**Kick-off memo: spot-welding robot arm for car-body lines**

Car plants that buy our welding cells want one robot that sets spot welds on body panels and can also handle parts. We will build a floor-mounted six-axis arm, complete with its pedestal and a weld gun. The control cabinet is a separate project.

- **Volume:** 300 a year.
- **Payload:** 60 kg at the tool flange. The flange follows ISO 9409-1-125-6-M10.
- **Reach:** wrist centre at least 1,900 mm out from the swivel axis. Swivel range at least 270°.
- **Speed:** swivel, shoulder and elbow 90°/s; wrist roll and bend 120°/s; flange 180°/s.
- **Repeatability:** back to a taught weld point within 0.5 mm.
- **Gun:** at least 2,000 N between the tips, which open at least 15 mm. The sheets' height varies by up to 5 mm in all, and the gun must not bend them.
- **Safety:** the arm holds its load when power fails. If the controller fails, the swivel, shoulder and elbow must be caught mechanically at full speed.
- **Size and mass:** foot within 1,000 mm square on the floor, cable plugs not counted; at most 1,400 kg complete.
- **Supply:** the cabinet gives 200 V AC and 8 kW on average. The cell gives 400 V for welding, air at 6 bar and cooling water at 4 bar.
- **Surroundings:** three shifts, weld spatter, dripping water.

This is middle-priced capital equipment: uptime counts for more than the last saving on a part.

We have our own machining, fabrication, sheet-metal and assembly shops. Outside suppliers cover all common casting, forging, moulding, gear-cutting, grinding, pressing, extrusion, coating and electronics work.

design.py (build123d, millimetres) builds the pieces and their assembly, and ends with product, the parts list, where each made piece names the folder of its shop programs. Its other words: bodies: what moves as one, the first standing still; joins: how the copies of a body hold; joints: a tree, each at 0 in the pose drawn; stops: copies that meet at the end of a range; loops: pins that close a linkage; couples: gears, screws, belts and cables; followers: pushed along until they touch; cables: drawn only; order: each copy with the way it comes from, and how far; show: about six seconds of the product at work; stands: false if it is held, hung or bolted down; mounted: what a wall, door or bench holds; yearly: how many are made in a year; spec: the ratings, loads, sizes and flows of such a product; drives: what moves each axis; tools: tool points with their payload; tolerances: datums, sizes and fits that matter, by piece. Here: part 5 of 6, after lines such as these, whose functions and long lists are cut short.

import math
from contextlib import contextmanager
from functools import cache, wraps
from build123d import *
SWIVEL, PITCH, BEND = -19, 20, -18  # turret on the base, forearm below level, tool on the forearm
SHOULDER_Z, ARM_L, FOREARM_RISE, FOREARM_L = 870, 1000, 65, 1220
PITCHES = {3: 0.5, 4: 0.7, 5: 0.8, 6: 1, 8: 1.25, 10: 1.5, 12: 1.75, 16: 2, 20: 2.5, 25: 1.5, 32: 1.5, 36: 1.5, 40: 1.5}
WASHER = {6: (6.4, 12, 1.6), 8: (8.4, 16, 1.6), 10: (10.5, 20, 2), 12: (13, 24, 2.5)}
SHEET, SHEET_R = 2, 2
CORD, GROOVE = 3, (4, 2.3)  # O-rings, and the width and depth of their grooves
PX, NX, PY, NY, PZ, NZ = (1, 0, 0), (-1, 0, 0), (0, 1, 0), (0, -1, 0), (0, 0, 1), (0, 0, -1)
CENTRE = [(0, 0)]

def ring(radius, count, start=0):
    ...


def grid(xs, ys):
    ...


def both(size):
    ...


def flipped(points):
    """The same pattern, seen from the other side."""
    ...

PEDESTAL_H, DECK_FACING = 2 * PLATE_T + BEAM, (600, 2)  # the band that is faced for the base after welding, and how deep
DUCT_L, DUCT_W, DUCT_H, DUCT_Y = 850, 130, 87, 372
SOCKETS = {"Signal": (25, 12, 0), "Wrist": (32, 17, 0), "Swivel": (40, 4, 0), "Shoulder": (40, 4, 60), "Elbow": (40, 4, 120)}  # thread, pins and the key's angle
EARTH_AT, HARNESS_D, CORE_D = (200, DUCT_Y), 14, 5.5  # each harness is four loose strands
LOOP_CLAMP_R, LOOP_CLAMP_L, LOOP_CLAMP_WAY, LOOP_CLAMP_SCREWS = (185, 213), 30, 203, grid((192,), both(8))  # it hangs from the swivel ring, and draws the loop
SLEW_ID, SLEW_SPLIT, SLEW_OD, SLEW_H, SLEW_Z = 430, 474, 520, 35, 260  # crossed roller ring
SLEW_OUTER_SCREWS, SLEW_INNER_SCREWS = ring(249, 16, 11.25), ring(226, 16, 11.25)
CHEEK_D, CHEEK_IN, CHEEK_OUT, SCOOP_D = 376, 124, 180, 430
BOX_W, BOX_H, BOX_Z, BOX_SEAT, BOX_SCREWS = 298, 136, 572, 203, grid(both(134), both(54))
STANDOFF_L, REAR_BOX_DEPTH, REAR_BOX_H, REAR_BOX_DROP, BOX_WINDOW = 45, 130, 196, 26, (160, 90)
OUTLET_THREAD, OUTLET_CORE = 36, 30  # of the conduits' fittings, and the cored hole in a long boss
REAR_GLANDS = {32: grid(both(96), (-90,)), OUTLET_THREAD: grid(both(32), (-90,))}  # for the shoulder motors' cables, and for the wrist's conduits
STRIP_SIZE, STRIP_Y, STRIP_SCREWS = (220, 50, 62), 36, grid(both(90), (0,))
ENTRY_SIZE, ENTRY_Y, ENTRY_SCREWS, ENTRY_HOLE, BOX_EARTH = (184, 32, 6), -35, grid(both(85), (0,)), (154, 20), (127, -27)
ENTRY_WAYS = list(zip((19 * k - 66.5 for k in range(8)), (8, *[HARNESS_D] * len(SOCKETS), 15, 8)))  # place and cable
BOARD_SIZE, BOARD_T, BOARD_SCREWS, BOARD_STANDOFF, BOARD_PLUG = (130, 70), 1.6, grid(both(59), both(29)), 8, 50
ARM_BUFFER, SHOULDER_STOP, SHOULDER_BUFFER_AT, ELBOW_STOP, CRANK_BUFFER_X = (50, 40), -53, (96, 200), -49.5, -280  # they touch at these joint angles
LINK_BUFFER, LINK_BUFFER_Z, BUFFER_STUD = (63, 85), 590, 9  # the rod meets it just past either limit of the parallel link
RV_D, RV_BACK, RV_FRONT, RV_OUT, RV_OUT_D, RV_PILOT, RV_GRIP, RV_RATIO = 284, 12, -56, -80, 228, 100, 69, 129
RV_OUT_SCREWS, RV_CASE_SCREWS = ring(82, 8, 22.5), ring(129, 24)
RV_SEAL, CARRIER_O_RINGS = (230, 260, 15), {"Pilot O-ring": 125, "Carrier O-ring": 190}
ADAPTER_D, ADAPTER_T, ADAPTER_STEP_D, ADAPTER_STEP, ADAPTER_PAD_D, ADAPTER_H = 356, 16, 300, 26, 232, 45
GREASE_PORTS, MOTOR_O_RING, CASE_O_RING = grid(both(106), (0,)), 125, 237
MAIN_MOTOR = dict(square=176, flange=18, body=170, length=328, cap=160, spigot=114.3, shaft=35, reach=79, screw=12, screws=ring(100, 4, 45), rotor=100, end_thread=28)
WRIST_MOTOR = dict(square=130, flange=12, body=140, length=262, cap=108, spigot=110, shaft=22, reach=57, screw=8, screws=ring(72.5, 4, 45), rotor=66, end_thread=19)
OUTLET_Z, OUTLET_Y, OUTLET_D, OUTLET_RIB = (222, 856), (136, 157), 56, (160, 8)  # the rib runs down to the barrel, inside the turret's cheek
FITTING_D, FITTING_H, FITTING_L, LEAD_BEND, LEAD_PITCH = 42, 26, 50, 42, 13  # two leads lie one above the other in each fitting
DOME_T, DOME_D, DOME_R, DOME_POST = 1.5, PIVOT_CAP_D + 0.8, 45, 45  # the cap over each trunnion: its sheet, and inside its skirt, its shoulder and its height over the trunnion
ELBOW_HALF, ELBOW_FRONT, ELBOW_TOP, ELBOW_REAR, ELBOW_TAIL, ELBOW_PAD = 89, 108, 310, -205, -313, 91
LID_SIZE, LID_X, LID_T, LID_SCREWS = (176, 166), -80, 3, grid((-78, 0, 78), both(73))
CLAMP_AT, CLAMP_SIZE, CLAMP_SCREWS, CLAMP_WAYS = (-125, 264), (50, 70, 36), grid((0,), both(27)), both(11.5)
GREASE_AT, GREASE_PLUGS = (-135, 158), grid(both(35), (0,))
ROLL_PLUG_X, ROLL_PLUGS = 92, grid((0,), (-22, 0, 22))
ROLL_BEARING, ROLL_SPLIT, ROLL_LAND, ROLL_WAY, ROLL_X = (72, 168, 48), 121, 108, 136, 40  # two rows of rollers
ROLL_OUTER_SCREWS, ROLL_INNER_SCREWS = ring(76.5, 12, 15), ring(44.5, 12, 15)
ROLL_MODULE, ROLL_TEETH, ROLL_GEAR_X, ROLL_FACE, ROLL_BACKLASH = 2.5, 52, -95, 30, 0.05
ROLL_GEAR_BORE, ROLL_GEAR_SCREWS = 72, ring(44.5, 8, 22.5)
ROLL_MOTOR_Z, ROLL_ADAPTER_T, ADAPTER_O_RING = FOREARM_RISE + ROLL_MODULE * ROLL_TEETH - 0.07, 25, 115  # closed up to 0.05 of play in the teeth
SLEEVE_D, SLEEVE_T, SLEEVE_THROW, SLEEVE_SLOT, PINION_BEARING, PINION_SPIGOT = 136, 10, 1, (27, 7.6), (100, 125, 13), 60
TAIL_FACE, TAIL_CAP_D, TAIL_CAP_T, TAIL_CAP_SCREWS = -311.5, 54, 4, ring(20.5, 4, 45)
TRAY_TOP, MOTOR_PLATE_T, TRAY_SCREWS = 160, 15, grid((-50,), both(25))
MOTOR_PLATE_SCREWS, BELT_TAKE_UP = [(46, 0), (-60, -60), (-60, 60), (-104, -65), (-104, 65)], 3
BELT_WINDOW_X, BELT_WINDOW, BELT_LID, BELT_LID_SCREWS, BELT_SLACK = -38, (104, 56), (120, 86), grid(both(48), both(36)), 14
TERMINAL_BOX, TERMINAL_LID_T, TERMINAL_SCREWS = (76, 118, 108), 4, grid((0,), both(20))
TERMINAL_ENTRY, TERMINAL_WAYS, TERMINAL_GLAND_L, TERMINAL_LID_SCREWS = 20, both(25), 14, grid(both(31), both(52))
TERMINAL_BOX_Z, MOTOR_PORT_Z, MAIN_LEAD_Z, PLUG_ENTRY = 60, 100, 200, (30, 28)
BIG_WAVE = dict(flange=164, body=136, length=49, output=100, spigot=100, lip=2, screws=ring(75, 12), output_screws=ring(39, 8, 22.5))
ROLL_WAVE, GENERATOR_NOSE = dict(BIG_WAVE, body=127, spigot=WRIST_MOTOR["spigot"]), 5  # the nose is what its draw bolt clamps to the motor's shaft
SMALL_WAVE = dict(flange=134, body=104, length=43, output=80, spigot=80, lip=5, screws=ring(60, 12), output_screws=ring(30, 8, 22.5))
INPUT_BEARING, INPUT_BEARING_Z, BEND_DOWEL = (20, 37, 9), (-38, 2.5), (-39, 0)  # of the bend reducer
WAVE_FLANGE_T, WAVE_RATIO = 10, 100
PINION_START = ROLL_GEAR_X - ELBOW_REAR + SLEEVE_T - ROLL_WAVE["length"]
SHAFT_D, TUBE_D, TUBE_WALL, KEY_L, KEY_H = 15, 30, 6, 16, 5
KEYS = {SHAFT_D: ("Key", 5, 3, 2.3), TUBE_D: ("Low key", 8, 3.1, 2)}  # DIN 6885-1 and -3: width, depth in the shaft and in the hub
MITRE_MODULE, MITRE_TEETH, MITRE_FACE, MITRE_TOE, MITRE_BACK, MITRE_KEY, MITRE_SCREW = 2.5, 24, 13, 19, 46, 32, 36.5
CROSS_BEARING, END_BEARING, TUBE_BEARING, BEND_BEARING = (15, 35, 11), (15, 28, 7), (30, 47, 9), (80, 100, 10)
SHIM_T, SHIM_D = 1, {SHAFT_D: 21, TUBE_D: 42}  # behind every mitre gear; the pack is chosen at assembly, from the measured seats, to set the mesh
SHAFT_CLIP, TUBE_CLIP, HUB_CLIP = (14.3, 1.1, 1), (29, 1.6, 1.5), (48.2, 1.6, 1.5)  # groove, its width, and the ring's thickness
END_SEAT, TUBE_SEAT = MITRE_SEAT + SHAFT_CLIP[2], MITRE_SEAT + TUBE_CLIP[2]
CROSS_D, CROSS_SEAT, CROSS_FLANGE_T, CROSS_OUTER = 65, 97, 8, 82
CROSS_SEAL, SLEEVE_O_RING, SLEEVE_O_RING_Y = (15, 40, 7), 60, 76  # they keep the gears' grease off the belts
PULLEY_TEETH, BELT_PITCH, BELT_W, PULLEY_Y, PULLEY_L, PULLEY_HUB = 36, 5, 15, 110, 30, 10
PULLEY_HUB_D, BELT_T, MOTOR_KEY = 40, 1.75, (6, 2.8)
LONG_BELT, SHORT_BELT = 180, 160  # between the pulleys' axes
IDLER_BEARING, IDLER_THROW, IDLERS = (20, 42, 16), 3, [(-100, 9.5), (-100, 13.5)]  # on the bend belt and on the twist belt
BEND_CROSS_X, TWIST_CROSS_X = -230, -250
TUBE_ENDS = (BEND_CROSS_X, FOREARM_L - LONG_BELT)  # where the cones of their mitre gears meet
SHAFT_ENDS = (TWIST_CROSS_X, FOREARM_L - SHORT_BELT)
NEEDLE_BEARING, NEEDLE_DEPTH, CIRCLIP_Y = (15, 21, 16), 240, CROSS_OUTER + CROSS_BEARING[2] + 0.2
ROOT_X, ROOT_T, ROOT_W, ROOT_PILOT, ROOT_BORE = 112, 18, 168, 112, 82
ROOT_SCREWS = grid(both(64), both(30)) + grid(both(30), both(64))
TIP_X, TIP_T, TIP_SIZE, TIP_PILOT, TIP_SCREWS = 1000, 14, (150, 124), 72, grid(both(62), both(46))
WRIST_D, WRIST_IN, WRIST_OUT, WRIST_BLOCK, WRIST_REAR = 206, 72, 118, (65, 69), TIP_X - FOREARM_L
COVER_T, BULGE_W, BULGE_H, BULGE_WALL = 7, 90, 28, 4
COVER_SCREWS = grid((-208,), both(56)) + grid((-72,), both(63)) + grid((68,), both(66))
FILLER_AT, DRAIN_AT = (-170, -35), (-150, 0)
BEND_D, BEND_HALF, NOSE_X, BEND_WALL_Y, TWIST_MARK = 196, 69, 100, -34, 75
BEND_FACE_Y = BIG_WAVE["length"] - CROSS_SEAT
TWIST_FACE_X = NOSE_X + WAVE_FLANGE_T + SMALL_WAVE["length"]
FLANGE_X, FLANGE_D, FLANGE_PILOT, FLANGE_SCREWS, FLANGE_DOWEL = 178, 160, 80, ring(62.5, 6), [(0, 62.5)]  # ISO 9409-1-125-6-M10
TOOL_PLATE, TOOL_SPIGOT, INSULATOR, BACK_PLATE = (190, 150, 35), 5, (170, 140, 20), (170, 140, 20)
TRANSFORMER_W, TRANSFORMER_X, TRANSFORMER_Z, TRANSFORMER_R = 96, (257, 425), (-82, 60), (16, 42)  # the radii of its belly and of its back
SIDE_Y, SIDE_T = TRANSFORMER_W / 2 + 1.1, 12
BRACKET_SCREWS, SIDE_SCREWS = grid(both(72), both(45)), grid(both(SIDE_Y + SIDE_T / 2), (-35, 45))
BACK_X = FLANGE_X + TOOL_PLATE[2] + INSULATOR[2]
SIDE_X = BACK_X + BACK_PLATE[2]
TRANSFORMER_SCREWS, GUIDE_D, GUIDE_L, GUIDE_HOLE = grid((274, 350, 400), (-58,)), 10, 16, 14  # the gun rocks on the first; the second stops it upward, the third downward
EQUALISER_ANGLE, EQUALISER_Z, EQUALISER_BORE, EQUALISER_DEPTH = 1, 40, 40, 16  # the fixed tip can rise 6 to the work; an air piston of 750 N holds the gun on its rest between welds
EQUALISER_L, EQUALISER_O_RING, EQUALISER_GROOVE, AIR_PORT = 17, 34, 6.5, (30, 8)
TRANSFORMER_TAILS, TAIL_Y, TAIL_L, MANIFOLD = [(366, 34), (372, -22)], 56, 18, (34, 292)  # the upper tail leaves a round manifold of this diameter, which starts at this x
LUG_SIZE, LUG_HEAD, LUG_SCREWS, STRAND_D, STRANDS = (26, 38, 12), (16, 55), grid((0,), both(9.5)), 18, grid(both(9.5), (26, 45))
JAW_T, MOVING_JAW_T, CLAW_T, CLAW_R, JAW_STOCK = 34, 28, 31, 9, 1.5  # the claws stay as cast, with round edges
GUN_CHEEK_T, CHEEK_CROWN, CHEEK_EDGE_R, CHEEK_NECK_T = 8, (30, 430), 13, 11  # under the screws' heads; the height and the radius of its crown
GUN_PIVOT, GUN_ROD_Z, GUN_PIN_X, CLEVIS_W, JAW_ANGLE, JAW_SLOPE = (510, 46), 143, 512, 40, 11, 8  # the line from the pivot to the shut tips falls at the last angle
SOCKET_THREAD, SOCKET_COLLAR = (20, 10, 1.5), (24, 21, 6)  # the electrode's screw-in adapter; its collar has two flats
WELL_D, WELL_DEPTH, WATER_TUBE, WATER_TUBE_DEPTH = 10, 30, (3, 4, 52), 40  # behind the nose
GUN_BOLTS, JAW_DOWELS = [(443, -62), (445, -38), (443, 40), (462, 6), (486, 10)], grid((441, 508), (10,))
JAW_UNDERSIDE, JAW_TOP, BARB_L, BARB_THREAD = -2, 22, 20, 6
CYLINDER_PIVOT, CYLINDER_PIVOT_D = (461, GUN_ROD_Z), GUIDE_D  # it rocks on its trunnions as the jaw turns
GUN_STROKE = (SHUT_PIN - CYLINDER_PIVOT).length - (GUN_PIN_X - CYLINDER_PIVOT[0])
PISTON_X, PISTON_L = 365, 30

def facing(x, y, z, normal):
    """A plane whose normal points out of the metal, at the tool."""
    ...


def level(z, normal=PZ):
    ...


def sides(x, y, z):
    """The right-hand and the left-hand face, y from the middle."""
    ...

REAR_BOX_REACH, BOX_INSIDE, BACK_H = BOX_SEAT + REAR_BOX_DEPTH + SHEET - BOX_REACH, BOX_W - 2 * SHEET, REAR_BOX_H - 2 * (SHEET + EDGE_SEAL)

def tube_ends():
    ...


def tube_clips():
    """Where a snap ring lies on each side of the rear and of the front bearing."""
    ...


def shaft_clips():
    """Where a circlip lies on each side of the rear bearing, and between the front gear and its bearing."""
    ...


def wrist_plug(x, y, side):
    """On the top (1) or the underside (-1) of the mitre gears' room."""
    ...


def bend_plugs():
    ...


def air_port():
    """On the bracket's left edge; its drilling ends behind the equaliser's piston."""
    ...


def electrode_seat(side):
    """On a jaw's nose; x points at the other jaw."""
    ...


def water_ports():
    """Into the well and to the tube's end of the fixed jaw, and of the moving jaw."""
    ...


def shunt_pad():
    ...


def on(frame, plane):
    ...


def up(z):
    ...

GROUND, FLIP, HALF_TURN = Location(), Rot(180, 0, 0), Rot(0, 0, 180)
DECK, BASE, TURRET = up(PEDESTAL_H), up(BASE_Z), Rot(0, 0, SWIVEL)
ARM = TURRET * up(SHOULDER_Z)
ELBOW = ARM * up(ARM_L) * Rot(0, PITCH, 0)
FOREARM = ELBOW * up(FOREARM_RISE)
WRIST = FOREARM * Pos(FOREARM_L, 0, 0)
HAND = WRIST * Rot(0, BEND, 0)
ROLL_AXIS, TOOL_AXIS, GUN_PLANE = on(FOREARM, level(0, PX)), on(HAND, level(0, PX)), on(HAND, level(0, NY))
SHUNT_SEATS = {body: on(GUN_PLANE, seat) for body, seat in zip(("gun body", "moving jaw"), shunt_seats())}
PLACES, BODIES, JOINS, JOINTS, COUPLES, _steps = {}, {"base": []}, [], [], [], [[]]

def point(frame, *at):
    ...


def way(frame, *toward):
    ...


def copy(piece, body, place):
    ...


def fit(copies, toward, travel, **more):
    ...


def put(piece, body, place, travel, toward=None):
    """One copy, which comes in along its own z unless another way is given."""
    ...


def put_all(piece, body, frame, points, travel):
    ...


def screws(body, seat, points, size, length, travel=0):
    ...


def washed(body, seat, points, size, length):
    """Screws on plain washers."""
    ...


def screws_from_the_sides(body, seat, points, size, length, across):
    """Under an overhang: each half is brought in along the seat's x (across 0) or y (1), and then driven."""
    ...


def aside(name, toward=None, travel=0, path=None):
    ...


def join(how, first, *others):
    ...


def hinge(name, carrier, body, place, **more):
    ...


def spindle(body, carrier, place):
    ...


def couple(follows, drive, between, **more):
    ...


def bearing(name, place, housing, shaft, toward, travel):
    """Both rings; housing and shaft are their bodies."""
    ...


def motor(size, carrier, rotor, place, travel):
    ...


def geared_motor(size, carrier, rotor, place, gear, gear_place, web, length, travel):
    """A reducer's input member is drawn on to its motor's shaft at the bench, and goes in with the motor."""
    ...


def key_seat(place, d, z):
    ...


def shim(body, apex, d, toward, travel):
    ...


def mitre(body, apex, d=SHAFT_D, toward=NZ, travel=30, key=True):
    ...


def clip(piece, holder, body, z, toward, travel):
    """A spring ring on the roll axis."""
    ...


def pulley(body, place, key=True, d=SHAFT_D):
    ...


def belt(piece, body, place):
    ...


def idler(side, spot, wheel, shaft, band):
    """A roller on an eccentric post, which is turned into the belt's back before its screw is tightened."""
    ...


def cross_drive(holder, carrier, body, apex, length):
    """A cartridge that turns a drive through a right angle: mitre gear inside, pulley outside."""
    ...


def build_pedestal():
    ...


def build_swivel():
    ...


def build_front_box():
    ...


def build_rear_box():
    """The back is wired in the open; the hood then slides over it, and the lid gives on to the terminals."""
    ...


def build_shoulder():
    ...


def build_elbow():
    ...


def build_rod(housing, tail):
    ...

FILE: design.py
def build_roll_drive():
    seat = on(ELBOW, facing(ELBOW_REAR - SLEEVE_T, 0, ROLL_MOTOR_Z, NX)) * HALF_TURN
    output = seat * Rot(0, 0, 180 / ROLL_TEETH)
    face = output * up(-ROLL_WAVE["length"]) * FLIP
    with aside("roll reducer", path=[way(seat, 0, 0, 25), way(seat, -0.7 * SLEEVE_THROW, 0, 0), way(seat, 0, 0, 135)]):  # the sleeve's eased nose lets the pinion centre itself in the bore
        sleeve = put("Roll sleeve", "elbow housing", seat * Pos(-SLEEVE_THROW, 0, -SLEEVE_T), 0)
        _, cup = fit([copy("Wrist reducer case", "elbow housing", seat), copy("Wrist reducer output", "roll pinion", output)], way(seat), 60)
        with aside("roll pinion", way(face), 80):
            pinion = put("Roll pinion", "roll pinion", face, 0)
            outer, inner = bearing("Pinion bearing", face * up(PINION_START - 3 - PINION_BEARING[2]), "elbow housing", "roll pinion", way(seat), 80)
        screws("roll pinion", face * up(13), ROLL_WAVE["output_screws"], 8, 25)
    join("press", pinion, inner)
    join("glue", sleeve, outer)  # the retaining compound sets after the pinion is screwed tight, and so leaves no thrust on the bearing
    adapter = seat * up(WAVE_FLANGE_T)
    with aside("roll adapter", way(adapter), 10):
        put("Roll motor adapter", "elbow housing", adapter, 0)
        for face in (adapter * FLIP, adapter * up(ROLL_ADAPTER_T)):
            put("Adapter O-ring", "elbow housing", face * up(-GROOVE[1] / 2), 5)
    screws("elbow housing", adapter * up(ROLL_ADAPTER_T - 7), ROLL_WAVE["screws"], 6, 50)
    flange = adapter * up(ROLL_ADAPTER_T)
    cam = geared_motor("Wrist", "elbow housing", "roll rotor", flange, "Roll wave generator", seat, GENERATOR_NOSE, 20, 75)
    screws("elbow housing", flange * up(WRIST_MOTOR["flange"]), WRIST_MOTOR["screws"], 8, 25)
    put("Motor plug", "elbow housing", on(flange, facing(0, WRIST_MOTOR["body"] / 2, MOTOR_PORT_Z, PY)), 12)
    spindle("roll pinion", "elbow housing", seat * up(13 - BIG_WAVE["length"]) * FLIP)
    couple("roll rotor", "roll pinion", [cam, cup], ratio=WAVE_RATIO, unit=True)
    return pinion


def build_forearm(housing, pinion):
    """Tube and shaft are each located at their rear bearing; their front outer rings float. Returns their mitre gears, rear and front."""
    ahead, behind = way(ROLL_AXIS), way(ROLL_AXIS, *NZ)
    line = ROLL_AXIS * Rot(0, 0, 180 + 180 / MITRE_TEETH)
    tube_apex, shaft_apex = line * up(TUBE_ENDS[0]), line * up(SHAFT_ENDS[0]) * FLIP
    with aside("shafts", ahead, 460):
        tube = put("Bend tube", "bend tube", line, 0)
        join("press", tube, *(put("Needle bearing", "bend tube", on(line, end.offset(-NEEDLE_DEPTH)), NEEDLE_DEPTH + 5) for end in tube_ends()))
        clip("Tube snap ring", tube, "bend tube", tube_clips()[1], behind, 45)
        with aside("roll hub", behind, 300):
            hub = put("Roll hub", "forearm", ROLL_AXIS, 0)
            _, inner = bearing("Tube bearing", ROLL_AXIS * up(TUBE_ENDS[0] + TUBE_SEAT), "forearm", "bend tube", behind, 20)
            clip("Hub snap ring", hub, "forearm", TUBE_ENDS[0] + TUBE_SEAT - HUB_CLIP[2], behind, 10)
            gear = put("Roll gear", "forearm", ROLL_AXIS * up(ROLL_GEAR_X), 130, behind)
            screws("forearm", ROLL_AXIS * up(ROLL_GEAR_X) * FLIP, ROLL_GEAR_SCREWS, 8, 45)
        clip("Tube snap ring", tube, "bend tube", tube_clips()[0], behind, 35)
        shim("bend tube", tube_apex, TUBE_D, NZ, 35)
        tube_rear = mitre("bend tube", tube_apex, TUBE_D)
        shaft = put("Twist shaft", "twist shaft", line, 1350)
        shaft_rear = mitre("twist shaft", shaft_apex, toward=PZ, travel=45)
        shim("twist shaft", shaft_apex, SHAFT_D, PZ, 15)
        clip("Shaft circlip", shaft, "twist shaft", shaft_clips()[1], behind, 15)
    join("press", hub, gear)
    join("press", tube, inner)  # tube and shaft are h6 shafting, on which every inner ring is a push fit, with retaining compound
    join("press", shaft, bearing("Bearing 6902", ROLL_AXIS * up(SHAFT_ENDS[0] - END_SEAT) * FLIP, "elbow housing", "twist shaft", behind, 25)[1])
    clip("Shaft circlip", shaft, "twist shaft", shaft_clips()[0], behind, 15)
    cap = ROLL_AXIS * up(TAIL_FACE) * FLIP
    put("Tail cap", "elbow housing", cap, 15)
    screws("elbow housing", cap * up(TAIL_CAP_T), TAIL_CAP_SCREWS, 5, 12)
    bearing("Roll bearing", ROLL_AXIS * up(ROLL_X), "elbow housing", "forearm", ahead, 1095)
    screws("elbow housing", ROLL_AXIS * up(ROLL_X + ROLL_BEARING[2]), ROLL_OUTER_SCREWS, 8, 65)
    flange = put("Roll flange", "forearm", ROLL_AXIS, 1050)
    screws("forearm", ROLL_AXIS * up(ROOT_X - 9), ROLL_INNER_SCREWS, 10, 80)
    outer, inner = bearing("Tube bearing", ROLL_AXIS * up(ROOT_X + 4 - TUBE_BEARING[2]), "forearm", "bend tube", ahead, 1020)
    join("glue", flange, outer)
    join("press", tube, inner)
    clip("Tube snap ring", tube, "bend tube", tube_clips()[2], ahead, 140)
    put("Forearm", "forearm", FOREARM, 1020, ahead)
    for across in (0, 1):
        screws_from_the_sides("forearm", ROLL_AXIS * up(ROOT_X + ROOT_T), [spot for spot in ROOT_SCREWS if abs(spot[across]) > abs(spot[1 - across])], 10, 30, across)
    join("press", tube, bearing("Tube bearing", ROLL_AXIS * up(TUBE_ENDS[1] - TUBE_SEAT - TUBE_BEARING[2]), "forearm", "bend tube", ahead, 150)[1])
    clip("Tube snap ring", tube, "bend tube", tube_clips()[3], ahead, 130)
    apex = line * up(TUBE_ENDS[1]) * FLIP
    shim("bend tube", apex, TUBE_D, NZ, 130)
    key = copy(KEYS[TUBE_D][0], "bend tube", key_seat(apex, TUBE_D, MITRE_KEY))
    _steps[-1].append({"put": [key], "path": [way(apex, 4, 0, 0), way(apex, 0, 0, -12), way(apex, 40, 0, 0)]})
    tube_front = mitre("bend tube", apex, TUBE_D, travel=130, key=False)
    shaft_front = mitre("twist shaft", line * up(SHAFT_ENDS[1]), toward=PZ, travel=45)
    shim("twist shaft", line * up(SHAFT_ENDS[1]), SHAFT_D, PZ, 15)
    clip("Shaft circlip", shaft, "twist shaft", shaft_clips()[2], ahead, 15)
    join("press", shaft, bearing("Bearing 6902", ROLL_AXIS * up(SHAFT_ENDS[1] + END_SEAT), "forearm", "twist shaft", ahead, 15)[1])
    put("Wrist housing", "forearm", WRIST, 130, ahead)
    screws("forearm", ROLL_AXIS * up(TIP_X - TIP_T) * FLIP, TIP_SCREWS, 10, 35)
    hinge("roll", "elbow housing", "forearm", ROLL_AXIS * up(ROLL_X + ROLL_BEARING[2] / 2), range=[-240, 240])
    couple("roll pinion", "roll", [pinion, gear], ratio=-1)
    spindle("bend tube", "forearm", ROLL_AXIS * up(TUBE_ENDS[1] - TUBE_SEAT))
    spindle("twist shaft", "forearm", ROLL_AXIS * up(SHAFT_ENDS[1] + END_SEAT))
    return tube_rear, tube_front, shaft_rear, shaft_front

def build_wrist(tube_gear, shaft_gear):
    near, far = (on(WRIST, face) for face in sides(0, 0, 0))
    with aside("bend housing", way(HAND, *PX), 220):
        join("press", put("Bend housing", "bend housing", HAND, 0), put("Bend dowel", "bend housing", GUN_PLANE * Pos(*BEND_DOWEL, -BEND_FACE_Y - 10), 35))
        for seat in bend_plugs():
            put("Grease plug", "bend housing", on(HAND, seat), 10)
    put("Filler plug", "forearm", on(WRIST, wrist_plug(*FILLER_AT, 1)), 12)
    put("Grease plug", "forearm", on(WRIST, wrist_plug(*DRAIN_AT, -1)), 10)
    seat, output = near * up(CROSS_SEAT), GUN_PLANE * up(CROSS_SEAT)
    with aside("bend reducer", way(near), 80):
        input_bearings = [copy(f"Input bearing {part} ring", body, seat * up(z)) for z, holder in zip(INPUT_BEARING_Z, ("bend housing", "forearm")) for part, body in (("outer", holder), ("inner", "bend input"))]
        _, cup, cam, *_ = fit([copy("Bend reducer case", "forearm", seat), copy("Bend reducer output", "bend housing", output), copy("Bend wave generator", "bend input", seat), *input_bearings], PZ, 0)
        bend_pulley = pulley("bend input", near * up(PULLEY_Y), key=False)
    screws("forearm", seat * up(WAVE_FLANGE_T), BIG_WAVE["screws"], 6, 25)
    washed("bend housing", GUN_PLANE * FLIP * up(BEND_WALL_Y - 8), BIG_WAVE["output_screws"], 8, 20)
    centre_gear, centre_pulley = cross_drive("Bend trunnion", "forearm", "twist centre shaft", far, 25)
    gear, wheel = cross_drive("Cross sleeve", "forearm", "bend front shaft", near * Pos(-LONG_BELT, 0, 0), 20)
    hinge("bend", "forearm", "bend housing", far, range=[-120 - BEND, 120 - BEND])
    spindle("bend input", "forearm", seat)
    couple("bend input", "bend", [cam, cup], ratio=WAVE_RATIO, unit=True)
    bend_belt = belt("Bend belt", "forearm", near)
    idler(near, IDLERS[0], bend_pulley, "bend input", bend_belt)
    couple("bend front shaft", "bend input", [wheel, bend_pulley], belt=bend_belt)
    couple("bend tube", "bend front shaft", [tube_gear, gear], ratio=1)
    gear, wheel = cross_drive("Cross sleeve", "forearm", "twist front shaft", far * Pos(-SHORT_BELT, 0, 0), 20)
    twist_belt = belt("Twist belt", "forearm", far)
    idler(far, IDLERS[1], centre_pulley, "twist centre shaft", twist_belt)
    for side in (near, far):
        put("Wrist cover", "forearm", side * up(WRIST_OUT), 30)
        screws("forearm", side * up(WRIST_OUT + COVER_T), COVER_SCREWS, 6, 20)
    seat = TOOL_AXIS * up(NOSE_X + WAVE_FLANGE_T) * FLIP
    clocked = TOOL_AXIS * Rot(0, 0, 180 / MITRE_TEETH + BEND % (360 / MITRE_TEETH))
    with aside("flange reducer", way(TOOL_AXIS), 100):
        _, cup, cam = fit([copy("Flange reducer case", "bend housing", seat), copy("Flange reducer output", "flange", seat),
                           copy("Flange wave generator", "twist input", clocked * up(NOSE_X + WAVE_FLANGE_T) * FLIP)], PZ, 0)
        shim("twist input", clocked, SHAFT_D, NZ, 30)
        input_gear = mitre("twist input", clocked)
    screws("bend housing", seat * FLIP, SMALL_WAVE["screws"], 6, 25)
    put("Tool flange", "flange", TOOL_AXIS, 10)
    screws("flange", TOOL_AXIS * up(FLANGE_X - 16.5), SMALL_WAVE["output_screws"], 8, 20)
    hinge("twist", "bend housing", "flange", TOOL_AXIS * up(TWIST_FACE_X - 13), range=[-360, 360])
    spindle("twist input", "bend housing", TOOL_AXIS * up(NOSE_X))
    couple("twist input", "twist", [cam, cup], ratio=-WAVE_RATIO, unit=True)
    couple("twist centre shaft", "twist input", [centre_gear, input_gear], ratio=-1)
    couple("twist front shaft", "twist centre shaft", [wheel, centre_pulley], belt=twist_belt)
    couple("twist shaft", "twist front shaft", [shaft_gear, gear], ratio=-1)


def build_cross_motor(axis, side, cross_x, line, line_gear, ratio):
    apex, rotor, shaft = on(FOREARM, sides(cross_x, 0, 0)[side]), f"{axis} rotor", f"{axis} rear shaft"
    put("Belt case", "elbow housing", apex, 10)
    screws("elbow housing", apex * up(CROSS_SEAT), TRAY_SCREWS, 8, 20)
    gear, wheel = cross_drive("Cross sleeve", "elbow housing", shaft, apex, 25)
    top = apex * up(TRAY_TOP + MOTOR_PLATE_T)
    flange = top * Pos(-LONG_BELT, 0, 0) * Rot(0, 0, 180 * side)
    with aside(f"{axis} motor", path=[way(apex, BELT_SLACK, 0, 0), way(apex, 0, 0, 70)]):  # set down short of its place, so that the belt goes over the pulley's flange
        put("Motor plate", "elbow housing", apex * up(TRAY_TOP), 0)
        motor("Wrist", "elbow housing", rotor, flange, 65)
        screws("elbow housing", flange * up(WRIST_MOTOR["flange"]), WRIST_MOTOR["screws"], 8, 25)
        pinion = pulley(rotor, flange * up(PULLEY_Y + PULLEY_HUB + PULLEY_L - TRAY_TOP - MOTOR_PLATE_T) * FLIP, False, WRIST_MOTOR["shaft"])
    band = belt("Motor belt", "elbow housing", apex)
    washed("elbow housing", top, MOTOR_PLATE_SCREWS, 6, 25)
    put("Belt lid", "elbow housing", top * Pos(BELT_WINDOW_X, 0, 0), 10)
    screws("elbow housing", top * Pos(BELT_WINDOW_X, 0, SHEET), BELT_LID_SCREWS, 5, 10)
    pad = on(flange, facing(0, WRIST_MOTOR["body"] / 2, TERMINAL_BOX_Z, PY)) * Rot(0, 0, 180 * side)
    box = put("Terminal box", "elbow housing", pad, 10)
    screws("elbow housing", pad * up(6), TERMINAL_SCREWS, 5, 16, TERMINAL_BOX[2] + 12)
    put("Terminal lid", "elbow housing", pad * up(TERMINAL_BOX[2]), 10)
    screws("elbow housing", pad * up(TERMINAL_BOX[2] + TERMINAL_LID_T), TERMINAL_LID_SCREWS, 5, 16)
    if axis == "twist":
        join("press", box, put("Blanking plug", "elbow housing", on(pad, facing(TERMINAL_BOX[0] / 2 + TERMINAL_GLAND_L, TERMINAL_WAYS[1], TERMINAL_ENTRY, PX)), 16))
    couple(shaft, line, [gear, line_gear], ratio=ratio)
    couple(rotor, shaft, [pinion, wheel], belt=band)


def close_elbow():
    lid = ELBOW * Pos(LID_X, 0, ELBOW_TOP)
    put("Elbow lid", "elbow housing", lid, 10)
    screws("elbow housing", lid * up(LID_T), LID_SCREWS, 6, 12)
    for face in sides(GREASE_AT[0], ELBOW_HALF, GREASE_AT[1]):
        screws("elbow housing", on(ELBOW, face), GREASE_PLUGS, 8, 10)
    for face in sides(ROLL_PLUG_X, ELBOW_HALF, FOREARM_RISE):
        screws("elbow housing", on(ELBOW, face), ROLL_PLUGS, 6, 8)
    for face in sides(CLAMP_AT[0], ELBOW_HALF, CLAMP_AT[1]):
        put("Cable clamp", "elbow housing", on(ELBOW, face), 10)
        screws("elbow housing", on(ELBOW, face) * up(CLAMP_SIZE[2]), CLAMP_SCREWS, 6, 45)


def shoulder_pin(piece, body, middle, length, size):
    put(piece, body, middle * up(-length / 2), length + 20)
    put(f"Washer M{size}", body, middle * FLIP * up(length / 2), 20)
    put(f"Nut M{size}", body, middle * FLIP * up(length / 2 + WASHER[size][2]), 20)


def barb(body, port):
    fitting = put("Hose barb", body, on(GUN_PLANE, port), 10)
    join("crimp", fitting, put("Hose clip", body, on(GUN_PLANE, port) * up(12), 15))


def fit_out_jaw(jaw, body, seat, ports):
    join("solder", jaw, put("Water tube", body, on(GUN_PLANE, seat.offset(-WATER_TUBE_DEPTH)), WATER_TUBE_DEPTH + 5))
    join("press", put("Cap adapter", body, on(GUN_PLANE, seat), 25), put("Electrode", body, on(GUN_PLANE, seat.offset(SOCKET_COLLAR[2])), 25))
    for port in ports:
        barb(body, port)


def build_gun():
    """Transformer, cheeks and fixed jaw rock as one in the bracket, so that both tips meet the work before either presses it.

    The equaliser's piston shares the valve port that opens the gun. It is vented as the gun shuts, and the work then bears only the gun's own weight, 80 N at most.
    """
    ahead, body, rocker = way(TOOL_AXIS), "gun body", GUN_PLANE * Pos(*TRANSFORMER_SCREWS[0])
    join("press", "Tool flange-1", *put_all("Dowel", "flange", TOOL_AXIS * up(FLANGE_X - 11), FLANGE_DOWEL, 14))
    put("Tool plate", "flange", TOOL_AXIS * up(FLANGE_X), 20)
    screws("flange", TOOL_AXIS * up(FLANGE_X + TOOL_PLATE[2] - 12), FLANGE_SCREWS, 10, 40)
    put("Insulator", "flange", TOOL_AXIS * up(FLANGE_X + TOOL_PLATE[2]), 10)
    with aside("bracket", ahead, 10):
        put("Bracket back", "flange", TOOL_AXIS * up(BACK_X), 0)
        for z, face in ((SIDE_Y, rocker), (-SIDE_Y - SIDE_T, rocker * FLIP)):
            plate = put("Bracket side", "flange", GUN_PLANE * up(z), 10, ahead)
            join("press", plate, put("Guide bush", "flange", face * up(SIDE_Y) * FLIP, 15))
        screws("flange", TOOL_AXIS * up(BACK_X + 7) * FLIP, flipped(SIDE_SCREWS), 6, 25)
    put_all("Bracket bush", "flange", TOOL_AXIS * up(SIDE_X), BRACKET_SCREWS, 22)
    washed("flange", TOOL_AXIS * up(SIDE_X + 3), BRACKET_SCREWS, 10, 60)
    piston = TOOL_AXIS * Pos(0, EQUALISER_Z, TRANSFORMER_X[0] - EQUALISER_L)
    with aside("equaliser piston", ahead, 20):
        put("Equaliser piston", "equaliser piston", piston, 0)
        _steps[-1].append({"put": [copy("Piston O-ring", "equaliser piston", piston * up(EQUALISER_GROOVE + GROOVE[0] / 2))], "in_place": "opened"})
    put("Air elbow", "flange", on(TOOL_AXIS * up(BACK_X), air_port()) * Rot(0, 0, 90), 8)
    pivot, pin, cheek = GUN_PLANE * Pos(*GUN_PIVOT), GUN_PLANE * Pos(GUN_PIN_X, GUN_ROD_Z, 0), JAW_T / 2 + GUN_CHEEK_T
    with aside("gun", ahead, 170):
        transformer = put("Weld transformer", body, HAND, 0)
        for x, z in TRANSFORMER_TAILS:
            join("crimp", transformer, put("Hose clip", body, on(HAND, facing(x + 9, -TAIL_Y, z, PX)), 12))
        with aside("fixed jaw", way(GUN_PLANE), 60):
            jaw = put("Fixed jaw", body, GUN_PLANE, 0)
            fit_out_jaw(jaw, body, electrode_seat(-1), water_ports()[:2])
            join("press", jaw, *put_all("Jaw dowel", body, GUN_PLANE * up(-cheek), JAW_DOWELS, 55))
        with aside("moving jaw", way(GUN_PLANE), 65):
            jaw = put("Moving jaw", "moving jaw", GUN_PLANE, 0)
            fit_out_jaw(jaw, "moving jaw", electrode_seat(1), water_ports()[2:])
            join("press", jaw, *(put("Jaw bush", "moving jaw", side, 15) for side in (pivot, pivot * FLIP)))
        fit([copy("Gun cylinder", "gun cylinder", HAND), copy("Gun piston", "gun piston", HAND)], way(HAND), 120)
        shoulder_pin("Clevis screw", "gun piston", pin, CLEVIS_W, 8)
        for piece, side, eye in (("Gun cheek", GUN_PLANE, [CYLINDER_PIVOT]), ("Far gun cheek", GUN_PLANE * FLIP, flipped([CYLINDER_PIVOT]))):
            with aside(piece.lower(), way(side), 40):
                join("press", put(piece, body, side * up(JAW_T / 2), 0), put("Guide bush", body, side * Pos(*eye[0], JAW_T / 2) * FLIP, 15))
        put_all("Washer M8", body, GUN_PLANE * up(cheek), GUN_BOLTS, 30)
        screws(body, GUN_PLANE * up(cheek + WASHER[8][2]), GUN_BOLTS, 8, 65, 90)
        put_all("Washer M8", body, GUN_PLANE * FLIP * up(cheek), flipped(GUN_BOLTS), 30)
        put_all("Nut M8", body, GUN_PLANE * FLIP * up(cheek + WASHER[8][2]), flipped(GUN_BOLTS), 30)
        shoulder_pin("Jaw screw", body, pivot, 2 * cheek, 12)
        for carrier, seat in SHUNT_SEATS.items():
            put("Shunt lug", carrier, seat, 10)
            screws(carrier, seat * up(LUG_SIZE[2]), LUG_SCREWS, 10, 25)
    put_all("Guide screw", body, GUN_PLANE * up(TRANSFORMER_W / 2), TRANSFORMER_SCREWS, 30)
    put_all("Guide screw", body, GUN_PLANE * FLIP * up(TRANSFORMER_W / 2), flipped(TRANSFORMER_SCREWS), 30)
    hinge("equaliser", "flange", body, rocker, range=[0, EQUALISER_ANGLE], holds_by="load")
    JOINTS.append({"name": "equaliser piston", "type": "slide", "on": "flange", "moves": "equaliser piston", "at": point(piston), "axis": ahead, "range": [-2, 0]})
    hinge("cylinder", body, "gun cylinder", GUN_PLANE * Pos(*CYLINDER_PIVOT) * FLIP)
    JOINTS.append({"name": "gun", "type": "slide", "on": "gun cylinder", "moves": "gun piston", "at": point(HAND, PISTON_X, 0, GUN_ROD_Z), "axis": ahead, "range": [0, GUN_STROKE]})
    hinge("jaw", body, "moving jaw", pivot * FLIP)
    return {"between": ["moving jaw", "gun piston"], "at": point(pin), "axis": way(pin)}


def build():
    """Puts the robot together, and returns its two closed loops."""
    build_pedestal()
    build_swivel()
    build_front_box()
    build_rear_box()
    build_shoulder()
    housing, tail = build_elbow()
    tube_rear, tube_front, shaft_rear, shaft_front = build_forearm(housing, build_roll_drive())
    build_rod(housing, tail)
    build_wrist(tube_front, shaft_front)
    build_cross_motor("twist", 0, TWIST_CROSS_X, "twist shaft", shaft_rear, 1)
    build_cross_motor("bend", 1, BEND_CROSS_X, "bend tube", tube_rear, -1)
    close_elbow()
    return [{"between": ["push rod", "elbow housing"], "at": point(tail), "axis": way(tail)}, build_gun()]


LOOPS = build()


# ======== The pieces
GREY, BLACK = "#b9b9b4 paint", "black paint"
MADE = {
    "Floor plate": ("mild steel S235", BLACK), "Deck plate": ("mild steel S235", BLACK), "Front beam": ("mild steel S235", BLACK), "Side beam": ("mild steel S235", BLACK),
    "Base": ("cast iron", BLACK), "Swivel stop": ("mild steel S235", BLACK), "Connector duct": ("steel DC01", BLACK),
    "Swivel ring": ("ductile iron", GREY), "Turret": ("ductile iron", GREY), "Motor adapter": ("cast iron", GREY),
    "Junction box": ("steel DC01", GREY), "Cable box": ("steel DC01", GREY), "Battery board": ("FR4", "green plastic"),
    "Lower arm": ("ductile iron", GREY), "Arm cover": ("steel DC01", GREY), "Stop pad": ("foam", "black rubber"),
    "Crank shaft": ("steel C45", "bright steel"), "Crank": ("structural steel S355", GREY), "Push rod": ("ductile iron", GREY), "Rod plate": ("structural steel S355", GREY),
    "Rod trunnion": ("steel C45", "blackened steel"), "Elbow trunnion": ("steel C45", "blackened steel"),
    "Elbow housing": ("aluminium A356", GREY), "Elbow lid": ("aluminium 5052-H32", GREY), "Belt case": ("aluminium A356", GREY),
    "Motor plate": ("aluminium 6061-T6", BLACK), "Roll motor adapter": ("aluminium 6061-T6", BLACK),
    "Roll hub": ("steel C45", "bright steel"), "Roll gear": ("alloy steel 42CrMo4", "bright steel"), "Roll pinion": ("alloy steel 42CrMo4", "bright steel"), "Roll flange": ("steel C45", "blackened steel"),
    "Cross sleeve": ("aluminium 6061-T6", "aluminium"), "Bend trunnion": ("aluminium 7075-T6", "aluminium"), "Cross shaft": ("steel C45", "bright steel"),
    "Bend tube": ("hardened shaft steel", "ground steel"), "Twist shaft": ("hardened shaft steel", "ground steel"),
    "Forearm": ("aluminium A356", GREY), "Wrist housing": ("aluminium A356", GREY), "Wrist cover": ("aluminium A356", GREY), "Bend housing": ("aluminium A356", GREY),
    "Tool flange": ("steel C45", "blackened steel"), "Tool plate": ("aluminium 6061-T6", "aluminium"), "Insulator": ("phenolic laminate", "#2b211b plastic"),
    "Bracket back": ("aluminium 6061-T6", "aluminium"), "Bracket side": ("aluminium 6061-T6", "aluminium"),
    "Gun cheek": ("aluminium A356", BLACK), "Fixed jaw": ("phosphor bronze", BLACK), "Moving jaw": ("phosphor bronze", BLACK),
    "Jaw bush": ("phenolic laminate", "#2b211b plastic"), "Bracket bush": ("phenolic laminate", "#2b211b plastic"),
    "Pad plate": ("steel DC01", BLACK), "Idler post": ("free-cutting steel 11SMnPb30", "bright steel"),
    "Box back": ("galvanised steel DX51D", "zinc steel"), "Box side": ("steel DC01", GREY), "Box lid": ("steel DC01", GREY), "Box gasket": ("rubber EPDM", "black rubber"),
    "Roll sleeve": ("aluminium 6061-T6", "aluminium"), "Tail cap": ("aluminium 6061-T6", "aluminium"), "Belt lid": ("steel DC01", BLACK),
    "Equaliser piston": ("acetal (POM)", "white plastic"), "Water tube": ("brass C260", "brass"), "Far gun cheek": ("aluminium A356", BLACK),
    "Tub liner": ("galvanised steel DX51D", "zinc steel"), "Tub lid": ("steel DC01", BLACK), "Stop block": ("foam", "black rubber"), "Pivot cap": ("steel DC01", BLACK),
}


def bought(name, grams, finish="ground steel", material="steel", threads=None, **more):
    return {"bought": name, "grams": grams, "finish": finish, "material": material, **({"threads": threads} if threads else {}), **more}


def thread(plane, points, size, depth, male=False, pitch=None):
    return [{"male": male, "d": size, "pitch": pitch or PITCHES[size], "from": point(plane.location, x, y, 0), "to": point(plane.location, x, y, -depth)} for x, y in points]


def rings(piece, name, outer, inner, threads=None):
    return {f"{piece} outer ring": bought(name, outer, material="bearing steel 100Cr6"), f"{piece} inner ring": bought(name, inner, material="bearing steel 100Cr6", threads=threads)}


def servo(size, m, name, grams, threads=None):
    parts = zip(("stator", "rotor", "brake", "encoder"), grams, (BLACK, "bright steel", "zinc steel", BLACK), (threads, thread(level(-m["reach"], NZ), CENTRE, m["screw"], m["end_thread"]), None, None))
    return {f"{size} motor {part}": bought(name, mass, finish, threads=tapped_holes) for part, mass, finish, tapped_holes in parts}


def cycloid(piece, name, case, carrier):
    return {f"{piece} case": bought(name, case, threads=thread(level(RV_BACK), RV_CASE_SCREWS, 10, 25)), f"{piece} carrier": bought(name, carrier), f"{piece} input": bought(name, 1250)}


def wave_threads(w):
    return thread(level(-w["length"], NZ), w["output_screws"], 8, 17)


ROLL_WAVE_NAME = "strain wave reducer, unit 40 for a motor's shaft, with crossed roller output bearing, 100 to 1, 265 N m"
BEND_WAVE_NAME = "strain wave reducer, unit 40 with crossed roller output bearing and input shaft on two bearings, 100 to 1, 265 N m"
SMALL_WAVE_NAME = "strain wave reducer, unit 32 with crossed roller output bearing and input shaft, 100 to 1, 137 N m"
CYLINDER_NAME = "weld gun air cylinder 76.2 x 25.4, double-acting, on front trunnions, with spring-return 5/2 valve 24 V and insulated clevis, 2700 N at 6 bar"
SOCKET_RATINGS = {25: "60 V, 5 A", 32: "600 V, 20 A", 40: "600 V, 75 A"}
WRIST_MOTOR_TOP = WRIST_MOTOR["body"] / 2
BOUGHT = {
    **{name: {"bought": "ISO4762 " + name.split()[1], "finish": "blackened steel"} for name in PLACES if name.startswith("Screw")},
    **{name: {"bought": "ISO4032 " + name.split()[1], "finish": "blackened steel"} for name in PLACES if name.startswith("Nut")},
    **{f"Standoff {length}": bought(f"male-female hexagon standoff M6 x {length} + 8, 10 across flats, steel", round(0.65 * length), "zinc steel",
                                    threads=thread(level(0), CENTRE, 6, 8, True) + thread(level(length), CENTRE, 6, 12)) for length in (STANDOFF_L, DUCT_H - SHEET)},
    **rings("Bearing 6202", "deep groove ball bearing 6202 2RS, 15 x 35 x 11, sealed and greased for life", 30, 15),
    **rings("Bearing 6902", "deep groove ball bearing 6902 2RS, 15 x 28 x 7, sealed and greased for life", 11, 6),
    "Set screw": {"bought": "ISO4026 M5x8"},
    "Clinch standoff": {"bought": "STANDOFF M3x8"}, "Clinch nut": {"bought": "CLINCH M5"},
    **{f"Washer M{size}": {"bought": f"ISO7089 M{size}", "finish": "blackened steel"} for size in WASHER},
    "Dowel": {"bought": "ISO2338 10x24"}, "Jaw dowel": {"bought": "ISO2338 10x50"}, "Bend dowel": {"bought": "ISO2338 8x16"},
    "Guide screw": bought(f"shoulder screw {GUIDE_D} x {GUIDE_L}, M8, ISO 7379, 12.9", 24, "blackened steel", "alloy steel 12.9", thread(level(-2.8), CENTRE, 8, 10.2, True)),
    "Guide bush": bought("flanged composite bush 10 x 12 x 12, flange 18", 4, "tin-plated steel", "mild steel strip with sintered bronze and PTFE lining"),
    "Clevis screw": bought("shoulder screw 10 x 40, M8, ISO 7379, 12.9", 39, "blackened steel", "alloy steel 12.9", thread(level(-2.8), CENTRE, 8, 10.2, True)),
    "Jaw screw": bought("shoulder screw 16 x 50, M12, ISO 7379, 12.9", 124, "blackened steel", "alloy steel 12.9", thread(level(-4), CENTRE, 12, 14, True)),
    "Pivot shim": bought("shim ring 40 x 50 x 1, steel, DIN 988", 5.5, "bright steel"),  # thickness chosen at assembly
    "Rod shim": bought("shim ring 36 x 45 x 2, steel, DIN 988", 9, "bright steel"),
    **{piece: {"bought": f"ORING {bore}x{CORD}", "material": "rubber NBR"} for piece, bore in {"Motor O-ring": MOTOR_O_RING, "Case O-ring": CASE_O_RING, **CARRIER_O_RINGS,
                                                                                                "Adapter O-ring": ADAPTER_O_RING, "Sleeve O-ring": SLEEVE_O_RING, "Piston O-ring": EQUALISER_O_RING}.items()},
    **{f"Shim {d}": bought(f"shim ring {d} x {outside} x {SHIM_T}, steel, DIN 988", round(d * d / 170, 1), "bright steel") for d, outside in SHIM_D.items()},
    **{f"Grease {kind}": bought(f"high-pressure push-in {kind} M6 for a 6 mm grease tube, brass", 12, "nickel", "brass", thread(level(0), CENTRE, 6, 5.5, True)) for kind in ("elbow", "fitting")},
    "Air elbow": bought("push-in elbow M6 for a 6 mm air tube, with a throttle in the inflow, brass", 12, "nickel", "brass", thread(level(0), CENTRE, 6, 5.5, True)),
    "Grease plug": bought("taper screw plug DIN906 M10x1, steel, hexagon socket 5", 4, "blackened steel", threads=thread(level(0), CENTRE, 10, 8, True, 1)),
    "Filler plug": bought("hexagon head taper plug DIN909 M20x1.5, steel", 35, "blackened steel", threads=thread(level(0), CENTRE, 20, 9, True, 1.5)),
    "Grease nipple": bought("grease nipple M6, DIN 71412 A, straight", 3, "zinc steel", threads=thread(level(0), CENTRE, 6, 5.5, True)),
    "Nipple extension": bought(f"grease nipple extension M6 x {DOME_POST}, 13 across flats, steel", 48, "zinc steel", threads=thread(level(0), CENTRE, 6, 6, True) + thread(level(DOME_POST), CENTRE, 6, 8)),
    "Hose barb": bought("hose barb fitting M10x1, short thread, hose 6 mm, straight, brass", 13, "brass", "brass", thread(level(0), CENTRE, 10, BARB_THREAD, True, 1)),
    "Hose clip": bought("one-ear hose clip for a 10 mm hose, stainless", 2, "bright steel", "stainless steel 304"),
    "Earth terminal": bought("bare ring terminal 10 mm2, M6", 4, "tin", "copper, tinned"),
    "Shunt lug": bought("end block of a weld shunt of four sleeved strands, 600 mm2 in all, two M10, silvered copper", 355, "copper", "copper"),
    "Key": bought("parallel key DIN6885 A 5 x 5 x 16, steel C45", 3, "bright steel", "steel C45"),
    "Low key": bought("parallel key DIN6885-3 A 8 x 5 x 16, low form, steel C45", 4.5, "bright steel", "steel C45"),
    "Circlip": bought("bore circlip DIN 472 35 x 1.5, groove 37 x 1.6", 3, "blackened steel", "spring steel", flexible=True),
    "Shaft circlip": bought("shaft circlip DIN 471 15 x 1, groove 14.3 x 1.1", 0.7, "blackened steel", "spring steel", flexible=True),
    "Tube snap ring": bought("snap ring SW 30 for a shaft, 1.5 thick, groove 29 x 1.6", 2.2, "blackened steel", "spring steel", flexible=True),
    "Hub snap ring": bought("snap ring SB 47 for a bore, 1.5 thick, groove 48.2 x 1.6", 3.8, "blackened steel", "spring steel", flexible=True),
    "Eye bolt": bought("eye bolt DIN580 M16, 700 kg, steel C15E", 273, "blackened steel", threads=thread(level(0), CENTRE, 16, 27, True)),
    **{piece: bought(f"polyurethane buffer {d} x {height}, solid, 90 Shore A, M10 stud {BUFFER_STUD} mm", round(d * d * height / 900), "black rubber", "rubber", thread(level(0), CENTRE, 10, BUFFER_STUD, True))
       for piece, (d, height) in (("Arm buffer", ARM_BUFFER), ("Link buffer", LINK_BUFFER))},
    "Swivel switch": bought("inductive proximity switch, block 44 x 64 x 66, 24 V, senses 15 mm", 150, "black plastic", "PBT-GF30"),
    **{f"{use} socket": bought(f"circular connector M{d}, {pins} pins, panel, key at {key} deg, {SOCKET_RATINGS[d]}", round(d * d / 7), "nickel", "brass", thread(level(0), CENTRE, d, 14, True))
       for use, (d, pins, key) in SOCKETS.items()},
    "Cable gland": bought("cable gland M32 x 1.5, cable 14 to 21 mm, IP68", 40, "black plastic", "PA6", thread(level(0), CENTRE, 32, 8, True)),
    **{f"Conduit {kind}": bought(f"swivelling conduit {kind} M{OUTLET_THREAD} x 1.5 for {takes}, IP66", grams, "black plastic", "PA6", thread(level(0), CENTRE, OUTLET_THREAD, 8, True))
       for kind, takes, grams in (("gland", "a 34.5 mm conduit", 30), ("elbow", "a 34.5 mm conduit", 85), ("tee", "two 21 mm conduits", 85))},
    "Outlet plug": bought(f"screw plug M{OUTLET_THREAD} x 1.5, hexagon socket 14, IP66", 25, "black plastic", "PA6", thread(level(0), CENTRE, OUTLET_THREAD, 8, True)),
    **{f"Lock nut M{d}": bought(f"gland lock nut M{d} x 1.5, brass", round(d * d / 110), "nickel", "brass", thread(level(4), CENTRE, d, 4)) for d in (*SOCKET_RATINGS, OUTLET_THREAD)},
    "Motor plug": bought("angled motor plug M20 x 1.5 for a 13 mm hybrid lead in a 21 mm conduit, keyed, 600 V, 30 A", 110, "black plastic", "PA6", thread(level(0), CENTRE, 20, 8, True, 1.5)),
    "Terminal strip": bought("two-tier terminal strip 220 x 50 x 62 with a coded plug for each cable, finger-safe, 36 ways with earth bar, 600 V, 76 A", 900, "grey plastic", "PA6", thread(level(0, NZ), STRIP_SCREWS, 6, 12)),
    "Entry plate": bought("split cable entry plate 184 x 32 for eight cables, with gasket and strain relief, IP54", 45, "black plastic", "PA6-GF30", thread(level(0, NZ), ENTRY_SCREWS, 6, ENTRY_SIZE[2])),
    "Edge seal": bought(f"edge seal for 2 mm sheet, with bead, {BOX_INSIDE} long, EPDM", 10, "black rubber", "rubber EPDM"),
    "Board cover": bought("flanged electronics cover 142 x 82 x 34, with gasket and two grommets, IP54", 60, "grey plastic", "ABS V0"),
    "Terminal box": bought("motor terminal box 76 x 118 x 108, with terminals and two conduit glands, IP65", 600, BLACK, "aluminium", thread(level(TERMINAL_BOX[2]), TERMINAL_LID_SCREWS, 5, 15)),
    "Terminal lid": bought("lid of motor terminal box 76 x 118, with gasket", 95, BLACK, "aluminium"),
    "Blanking plug": bought("blanking plug for a 21 mm gland, rubber", 7, "black rubber", "rubber NBR"),
    "Tub clamp": bought("stacked clamp for five bundles of 14 mm, with rubber inserts and cover plate", 160, "black plastic", "PP"),
    "Ring clamp": bought("row clamp for five bundles of 14 mm, with rubber inserts and cover plate", 180, "black plastic", "PP"),
    "Loop clamp": bought("hanging stacked clamp for five bundles of 14 mm, with rubber inserts and two M6 threads", 190, "aluminium", "aluminium", thread(level(0), LOOP_CLAMP_SCREWS, 6, 15)),
    "Cable clamp": bought("twin clamp for two 21 mm conduits, with cover plate", 150, "black plastic", "PP"),
    **rings("Slewing bearing", "crossed roller slewing ring 430 x 520 x 35, sealed, made to order, static 150 kN", 8400, 8000, thread(level(SLEW_H), SLEW_INNER_SCREWS, 10, SLEW_H - 2)),
    **rings("Roll bearing", "two-row roller slewing ring 72 x 168 x 48, sealed, preloaded, made to order, static 165 kN", 3220, 2860),
    **rings("Crank bearing", "deep groove ball bearing 61840 2RS C3, 200 x 250 x 24, sealed on both sides and greased for life, static 98 kN", 1750, 950),
    **rings("Bend bearing", "thin section bearing 80 x 100 x 10, radial, 15 kN", 95, 60),
    **rings("Rod bearing", "double row tapered roller bearing unit 25 x 52 x 37, preset, sealed and greased for life, 54 kN", 190, 140),
    **rings("Tube bearing", "deep groove ball bearing 61906 2RS, 30 x 47 x 9, sealed and greased for life", 31, 18),
    **rings("Pinion bearing", "deep groove ball bearing 61820 2RZ, 100 x 125 x 13, static 21 kN", 195, 115),
    **rings("Input bearing", BEND_WAVE_NAME, 24, 14),
    "Needle bearing": bought("drawn cup needle bearing HK1516 2RS, 15 x 21 x 16, sealed and greased", 15, "bright steel", "bearing steel 100Cr6"),
    **rings("Pivot bearing", "tapered roller bearing ISO 355 3CD, 40 x 68 x 19, 53 kN", 90, 180),
    **rings("Idler bearing", "double row ball bearing 3004 2RS, 20 x 42 x 16", 60, 30),
    "Cross seal": bought("rotary shaft seal 15 x 40 x 7, type A, nbr", 12, "black rubber", "rubber NBR"),
    "Hub seal": bought("rotary shaft seal 70 x 85 x 8, type A, nbr", 28, "black rubber", "rubber NBR"),
    "Reducer seal": bought("rotary shaft seal 230 x 260 x 15, type A, nbr", 300, "black rubber", "rubber NBR"),
    "Pivot seal": bought("rotary shaft seal 55 x 68 x 8, type A, nbr", 20, "black rubber", "rubber NBR"),
    "Bend seal": bought("axial lip seal 85 x 108 x 4.8, nbr, made to order", 14, "black rubber", "rubber NBR"),
    **servo("Main", MAIN_MOTOR, "AC servo motor, flange 176, 200 V, 5.5 kW, 28 N m, 2000 rpm, with shaft seal, brake 35 N m, absolute encoder and thermal protector", (16500, 7000, 2300, 1200)),
    **servo("Wrist", WRIST_MOTOR, "AC servo motor, flange 130, 200 V, 1.2 kW, 4 N m, 3000 rpm, with shaft seal, brake 6 N m, absolute encoder and thermal protector", (5200, 2300, 900, 600),
            thread(facing(0, WRIST_MOTOR_TOP, TERMINAL_BOX_Z, PY), TERMINAL_SCREWS, 5, 12) + thread(facing(0, WRIST_MOTOR_TOP, MOTOR_PORT_Z, PY), CENTRE, 20, 10, pitch=1.5)),
    **cycloid("Main reducer", "cycloidal reducer, two stages, with main bearing, 129 to 1, 3100 N m", 11500, 23000),
    **cycloid("Swivel reducer", "cycloidal reducer, two stages, component set, 129 to 1, 3100 N m", 10500, 21000),
    "Wrist reducer case": bought(ROLL_WAVE_NAME, 2700), "Wrist reducer output": bought(ROLL_WAVE_NAME, 1300, threads=wave_threads(ROLL_WAVE)), "Roll wave generator": bought(ROLL_WAVE_NAME, 600),
    "Bend reducer case": bought(BEND_WAVE_NAME, 3200), "Bend reducer output": bought(BEND_WAVE_NAME, 1300, threads=wave_threads(BIG_WAVE)), "Bend wave generator": bought(BEND_WAVE_NAME, 650),
    "Flange reducer case": bought(SMALL_WAVE_NAME, 2200), "Flange reducer output": bought(SMALL_WAVE_NAME, 850, threads=wave_threads(SMALL_WAVE)), "Flange wave generator": bought(SMALL_WAVE_NAME, 480),
    **{f"Mitre gear {d}": bought(f"mitre gear module 2.5, 24 teeth, hardened, bore {d}, keyway", grams, material="steel C45", threads=thread(facing(0, 22.5, MITRE_SCREW, PY), CENTRE, 5, 22.5 - d / 2))
       for d, grams in ((SHAFT_D, 280), (TUBE_D, 190))},
    **{f"Pulley {d}": bought(f"timing pulley HTD 5M, 36 teeth, 15 mm belt, bore {d}, keyway", grams, "aluminium", "aluminium 6061",
                             thread(facing(0, PULLEY_HUB_D / 2, PULLEY_HUB / 2, PY), CENTRE, 5, (PULLEY_HUB_D - d) / 2)) for d, grams in ((SHAFT_D, 150), (WRIST_MOTOR["shaft"], 135))},
    **{f"{use} belt": bought(f"timing belt round-tooth 5 mm, 15 wide, endless, {teeth * BELT_PITCH} long, {teeth} teeth", teeth / 4, "black rubber", "rubber", flexible=True)
       for use, teeth in (("Motor", 108), ("Bend", 112), ("Twist", 104))},
    "Weld transformer": bought("gun transformer 400 V to 4 V, 25 kVA, water-cooled, with thermal fuse", 14000, BLACK, threads=thread(facing(0, -TRANSFORMER_W / 2, 0, NY), TRANSFORMER_SCREWS, 8, 18)
                               + thread(facing(0, TRANSFORMER_W / 2, 0, PY), [(x, -z) for x, z in TRANSFORMER_SCREWS], 8, 18)
                               + thread(shunt_pad(), LUG_SCREWS, 10, 18)),
    "Gun cylinder": bought(CYLINDER_NAME, 2000, BLACK, "aluminium"), "Gun piston": bought(CYLINDER_NAME, 750, "blackened steel"),

    "Cap adapter": bought("screw-in electrode adapter M20x1.5 for a taper shank 16, 1 in 10, CuCrZr", 22, "copper", "copper", thread(level(0), CENTRE, *SOCKET_THREAD[:2], True, SOCKET_THREAD[2])),
    "Electrode": bought("single-bend spot welding electrode 16, offset 22, water hole 9.5, taper 1 in 10, CuCrZr", 65, "copper", "copper"),
}

# ======== Cables. The controller's cabinet holds the fuses, contactor and stop chain, and feeds five harnesses through the sockets in the duct; no plug fits another's socket.
# Swivel, shoulder and elbow harness: 200 V AC from a servo drive to one main motor each, 25 A and 75 A for a moment, on 4 x 6 mm2; their protective earth is also bolted to deck, duct and cable box.
# Wrist harness: 200 V AC to the three wrist motors, 6 A each and 18 A for a moment, on 1.5 mm2, and 90 V DC, 3 A, from the brake relays to the six brakes.
# Signal harness: 5 V DC, 2 A, and the bus of the six encoders; 24 V DC, 0.5 A, for the swivel switch and the motors' thermal switches.
# Each harness is four unsheathed strands of fine wire in ETFE, 5.5 across: a 6 mm2 core, a twisted quad of 1.5 mm2, or screened pairs. Between the tub's clamp and the loop clamp the five are woven into one flat band, which stands on edge and rolls round the swivel's hub.
# 3.6 V from the cell on the battery board keeps the encoders' counts, through the encoder bus.
# From the terminal strip in the cable box, cables take power, brake, encoder and earth lines to each motor; those of the wrist motors run in conduits, two to a side.
# Roll and twist motor have a 13 mm hybrid lead each: 4 x 1.5 mm2, a brake pair, a thermal pair, and two screened pairs for the encoder's supply, bus and battery.
# The bend motor has the same cores in two leads: power, brake and thermal pair in 11 mm, and the encoder's in 8 mm.
# The gun's 400 V, earth and 24 V, its air and its water come from the welding cell's timer and valves, by a hose that the cell's builder ties to the forearm's three bosses.
# The stop chain opens the servo contactor and the brake relays, and by its output to the cell the weld contactor, the gun's 24 V and its air dump valve: the gun's valve springs back, and jaws and equaliser go slack.
# The weld current runs from the transformer through the cheeks to the fixed jaw, through the work, and back by the moving jaw and the shunt.
FRAMES = {"base": GROUND, "turret": TURRET, "lower arm": ARM, "elbow housing": ELBOW, "flange": HAND, "gun body": HAND, "moving jaw": HAND, "gun cylinder": HAND}


def cable(d, *runs, side=1, finish="black rubber"):
    """Each run is a body and its points (place, direction) in that body's frame; side -1 mirrors them to the right."""
    def via(frame, at, toward):
        return [point(frame, at[0], side * at[1], at[2]), way(frame, *Vector(toward[0], side * toward[1], toward[2]).normalized())]
    return {"d": d, "finish": finish, "through": [[body, *via(FRAMES[body], *spot)] for body, *spots in runs for spot in spots]}


def circling(radius, angle, z, sense=1):
    (x, y), = ring(radius, 1, angle)
    return (x, y, z), (-sense * y, sense * x, 0)


(OUTER_GLAND, GLAND_DROP), (INNER_GLAND, _) = (points[1] for points in REAR_GLANDS.values())
GLAND_X, GLAND_Z = -BOX_SEAT - REAR_BOX_DEPTH - SHEET, BOX_Z + GLAND_DROP
BOX_BACK_X, BOARD_X = -BOX_SEAT - STANDOFF_L - SHEET, BOX_SEAT + STANDOFF_L + SHEET - BOARD_STANDOFF - BOARD_T
ENTRY_Z, STRIP_Z, ENTRY_YS = BOX_Z + ENTRY_Y, BOX_Z + STRIP_Y - STRIP_SIZE[1] / 2, [-x for x, _ in ENTRY_WAYS]
LEAD_Y, LEAD_Z = CHEEK_OUT + ADAPTER_H + MAIN_LEAD_Z, SHOULDER_Z - MAIN_MOTOR["body"] / 2 - 12
FITTING_Y, TEE_Y = (y + FITTING_H for y in OUTLET_Y)
SOCKET_Y, SOCKET_Z, CLAMP_Y = DUCT_Y + DUCT_W / 2 - 2, PEDESTAL_H + DUCT_H / 2, ELBOW_HALF + CLAMP_SIZE[2] / 2
TERMINAL_Y, TERMINAL_Z = TRAY_TOP + MOTOR_PLATE_T + TERMINAL_BOX_Z, FOREARM_RISE + WRIST_MOTOR_TOP + TERMINAL_ENTRY
HARNESS_BEND, FEED_Z = 48, 146


def into_box(k):
    """Through the entry plate, and up into the terminal strip."""
    y, inside = ENTRY_YS[k], BOX_BACK_X - ENTRY_SIZE[2]
    return ((-222, y, ENTRY_Z), NX), ((inside, y, ENTRY_Z), NX), ((inside - STRIP_Z + ENTRY_Z, y, STRIP_Z), PZ)


def stranded(bundle):
    """Four strands side by side along the bundle's way."""
    strands, before = {spot: [] for spot in grid(both(CORE_D / 2), both(CORE_D / 2))}, Vector(bundle["through"][0][2])
    across = Plane((0, 0, 0), z_dir=before).x_dir
    for body, at, toward in bundle["through"]:
        heading = Vector(toward)
        across, before = across - (before + heading) * across.dot(heading) / (1 + before.dot(heading)), heading
        for spot, strand in strands.items():
            strand.append([body, point(Plane(at, x_dir=across, z_dir=heading).location, *spot, 0), toward])
    return [dict(bundle, d=CORE_D, through=strand) for strand in strands.values()]
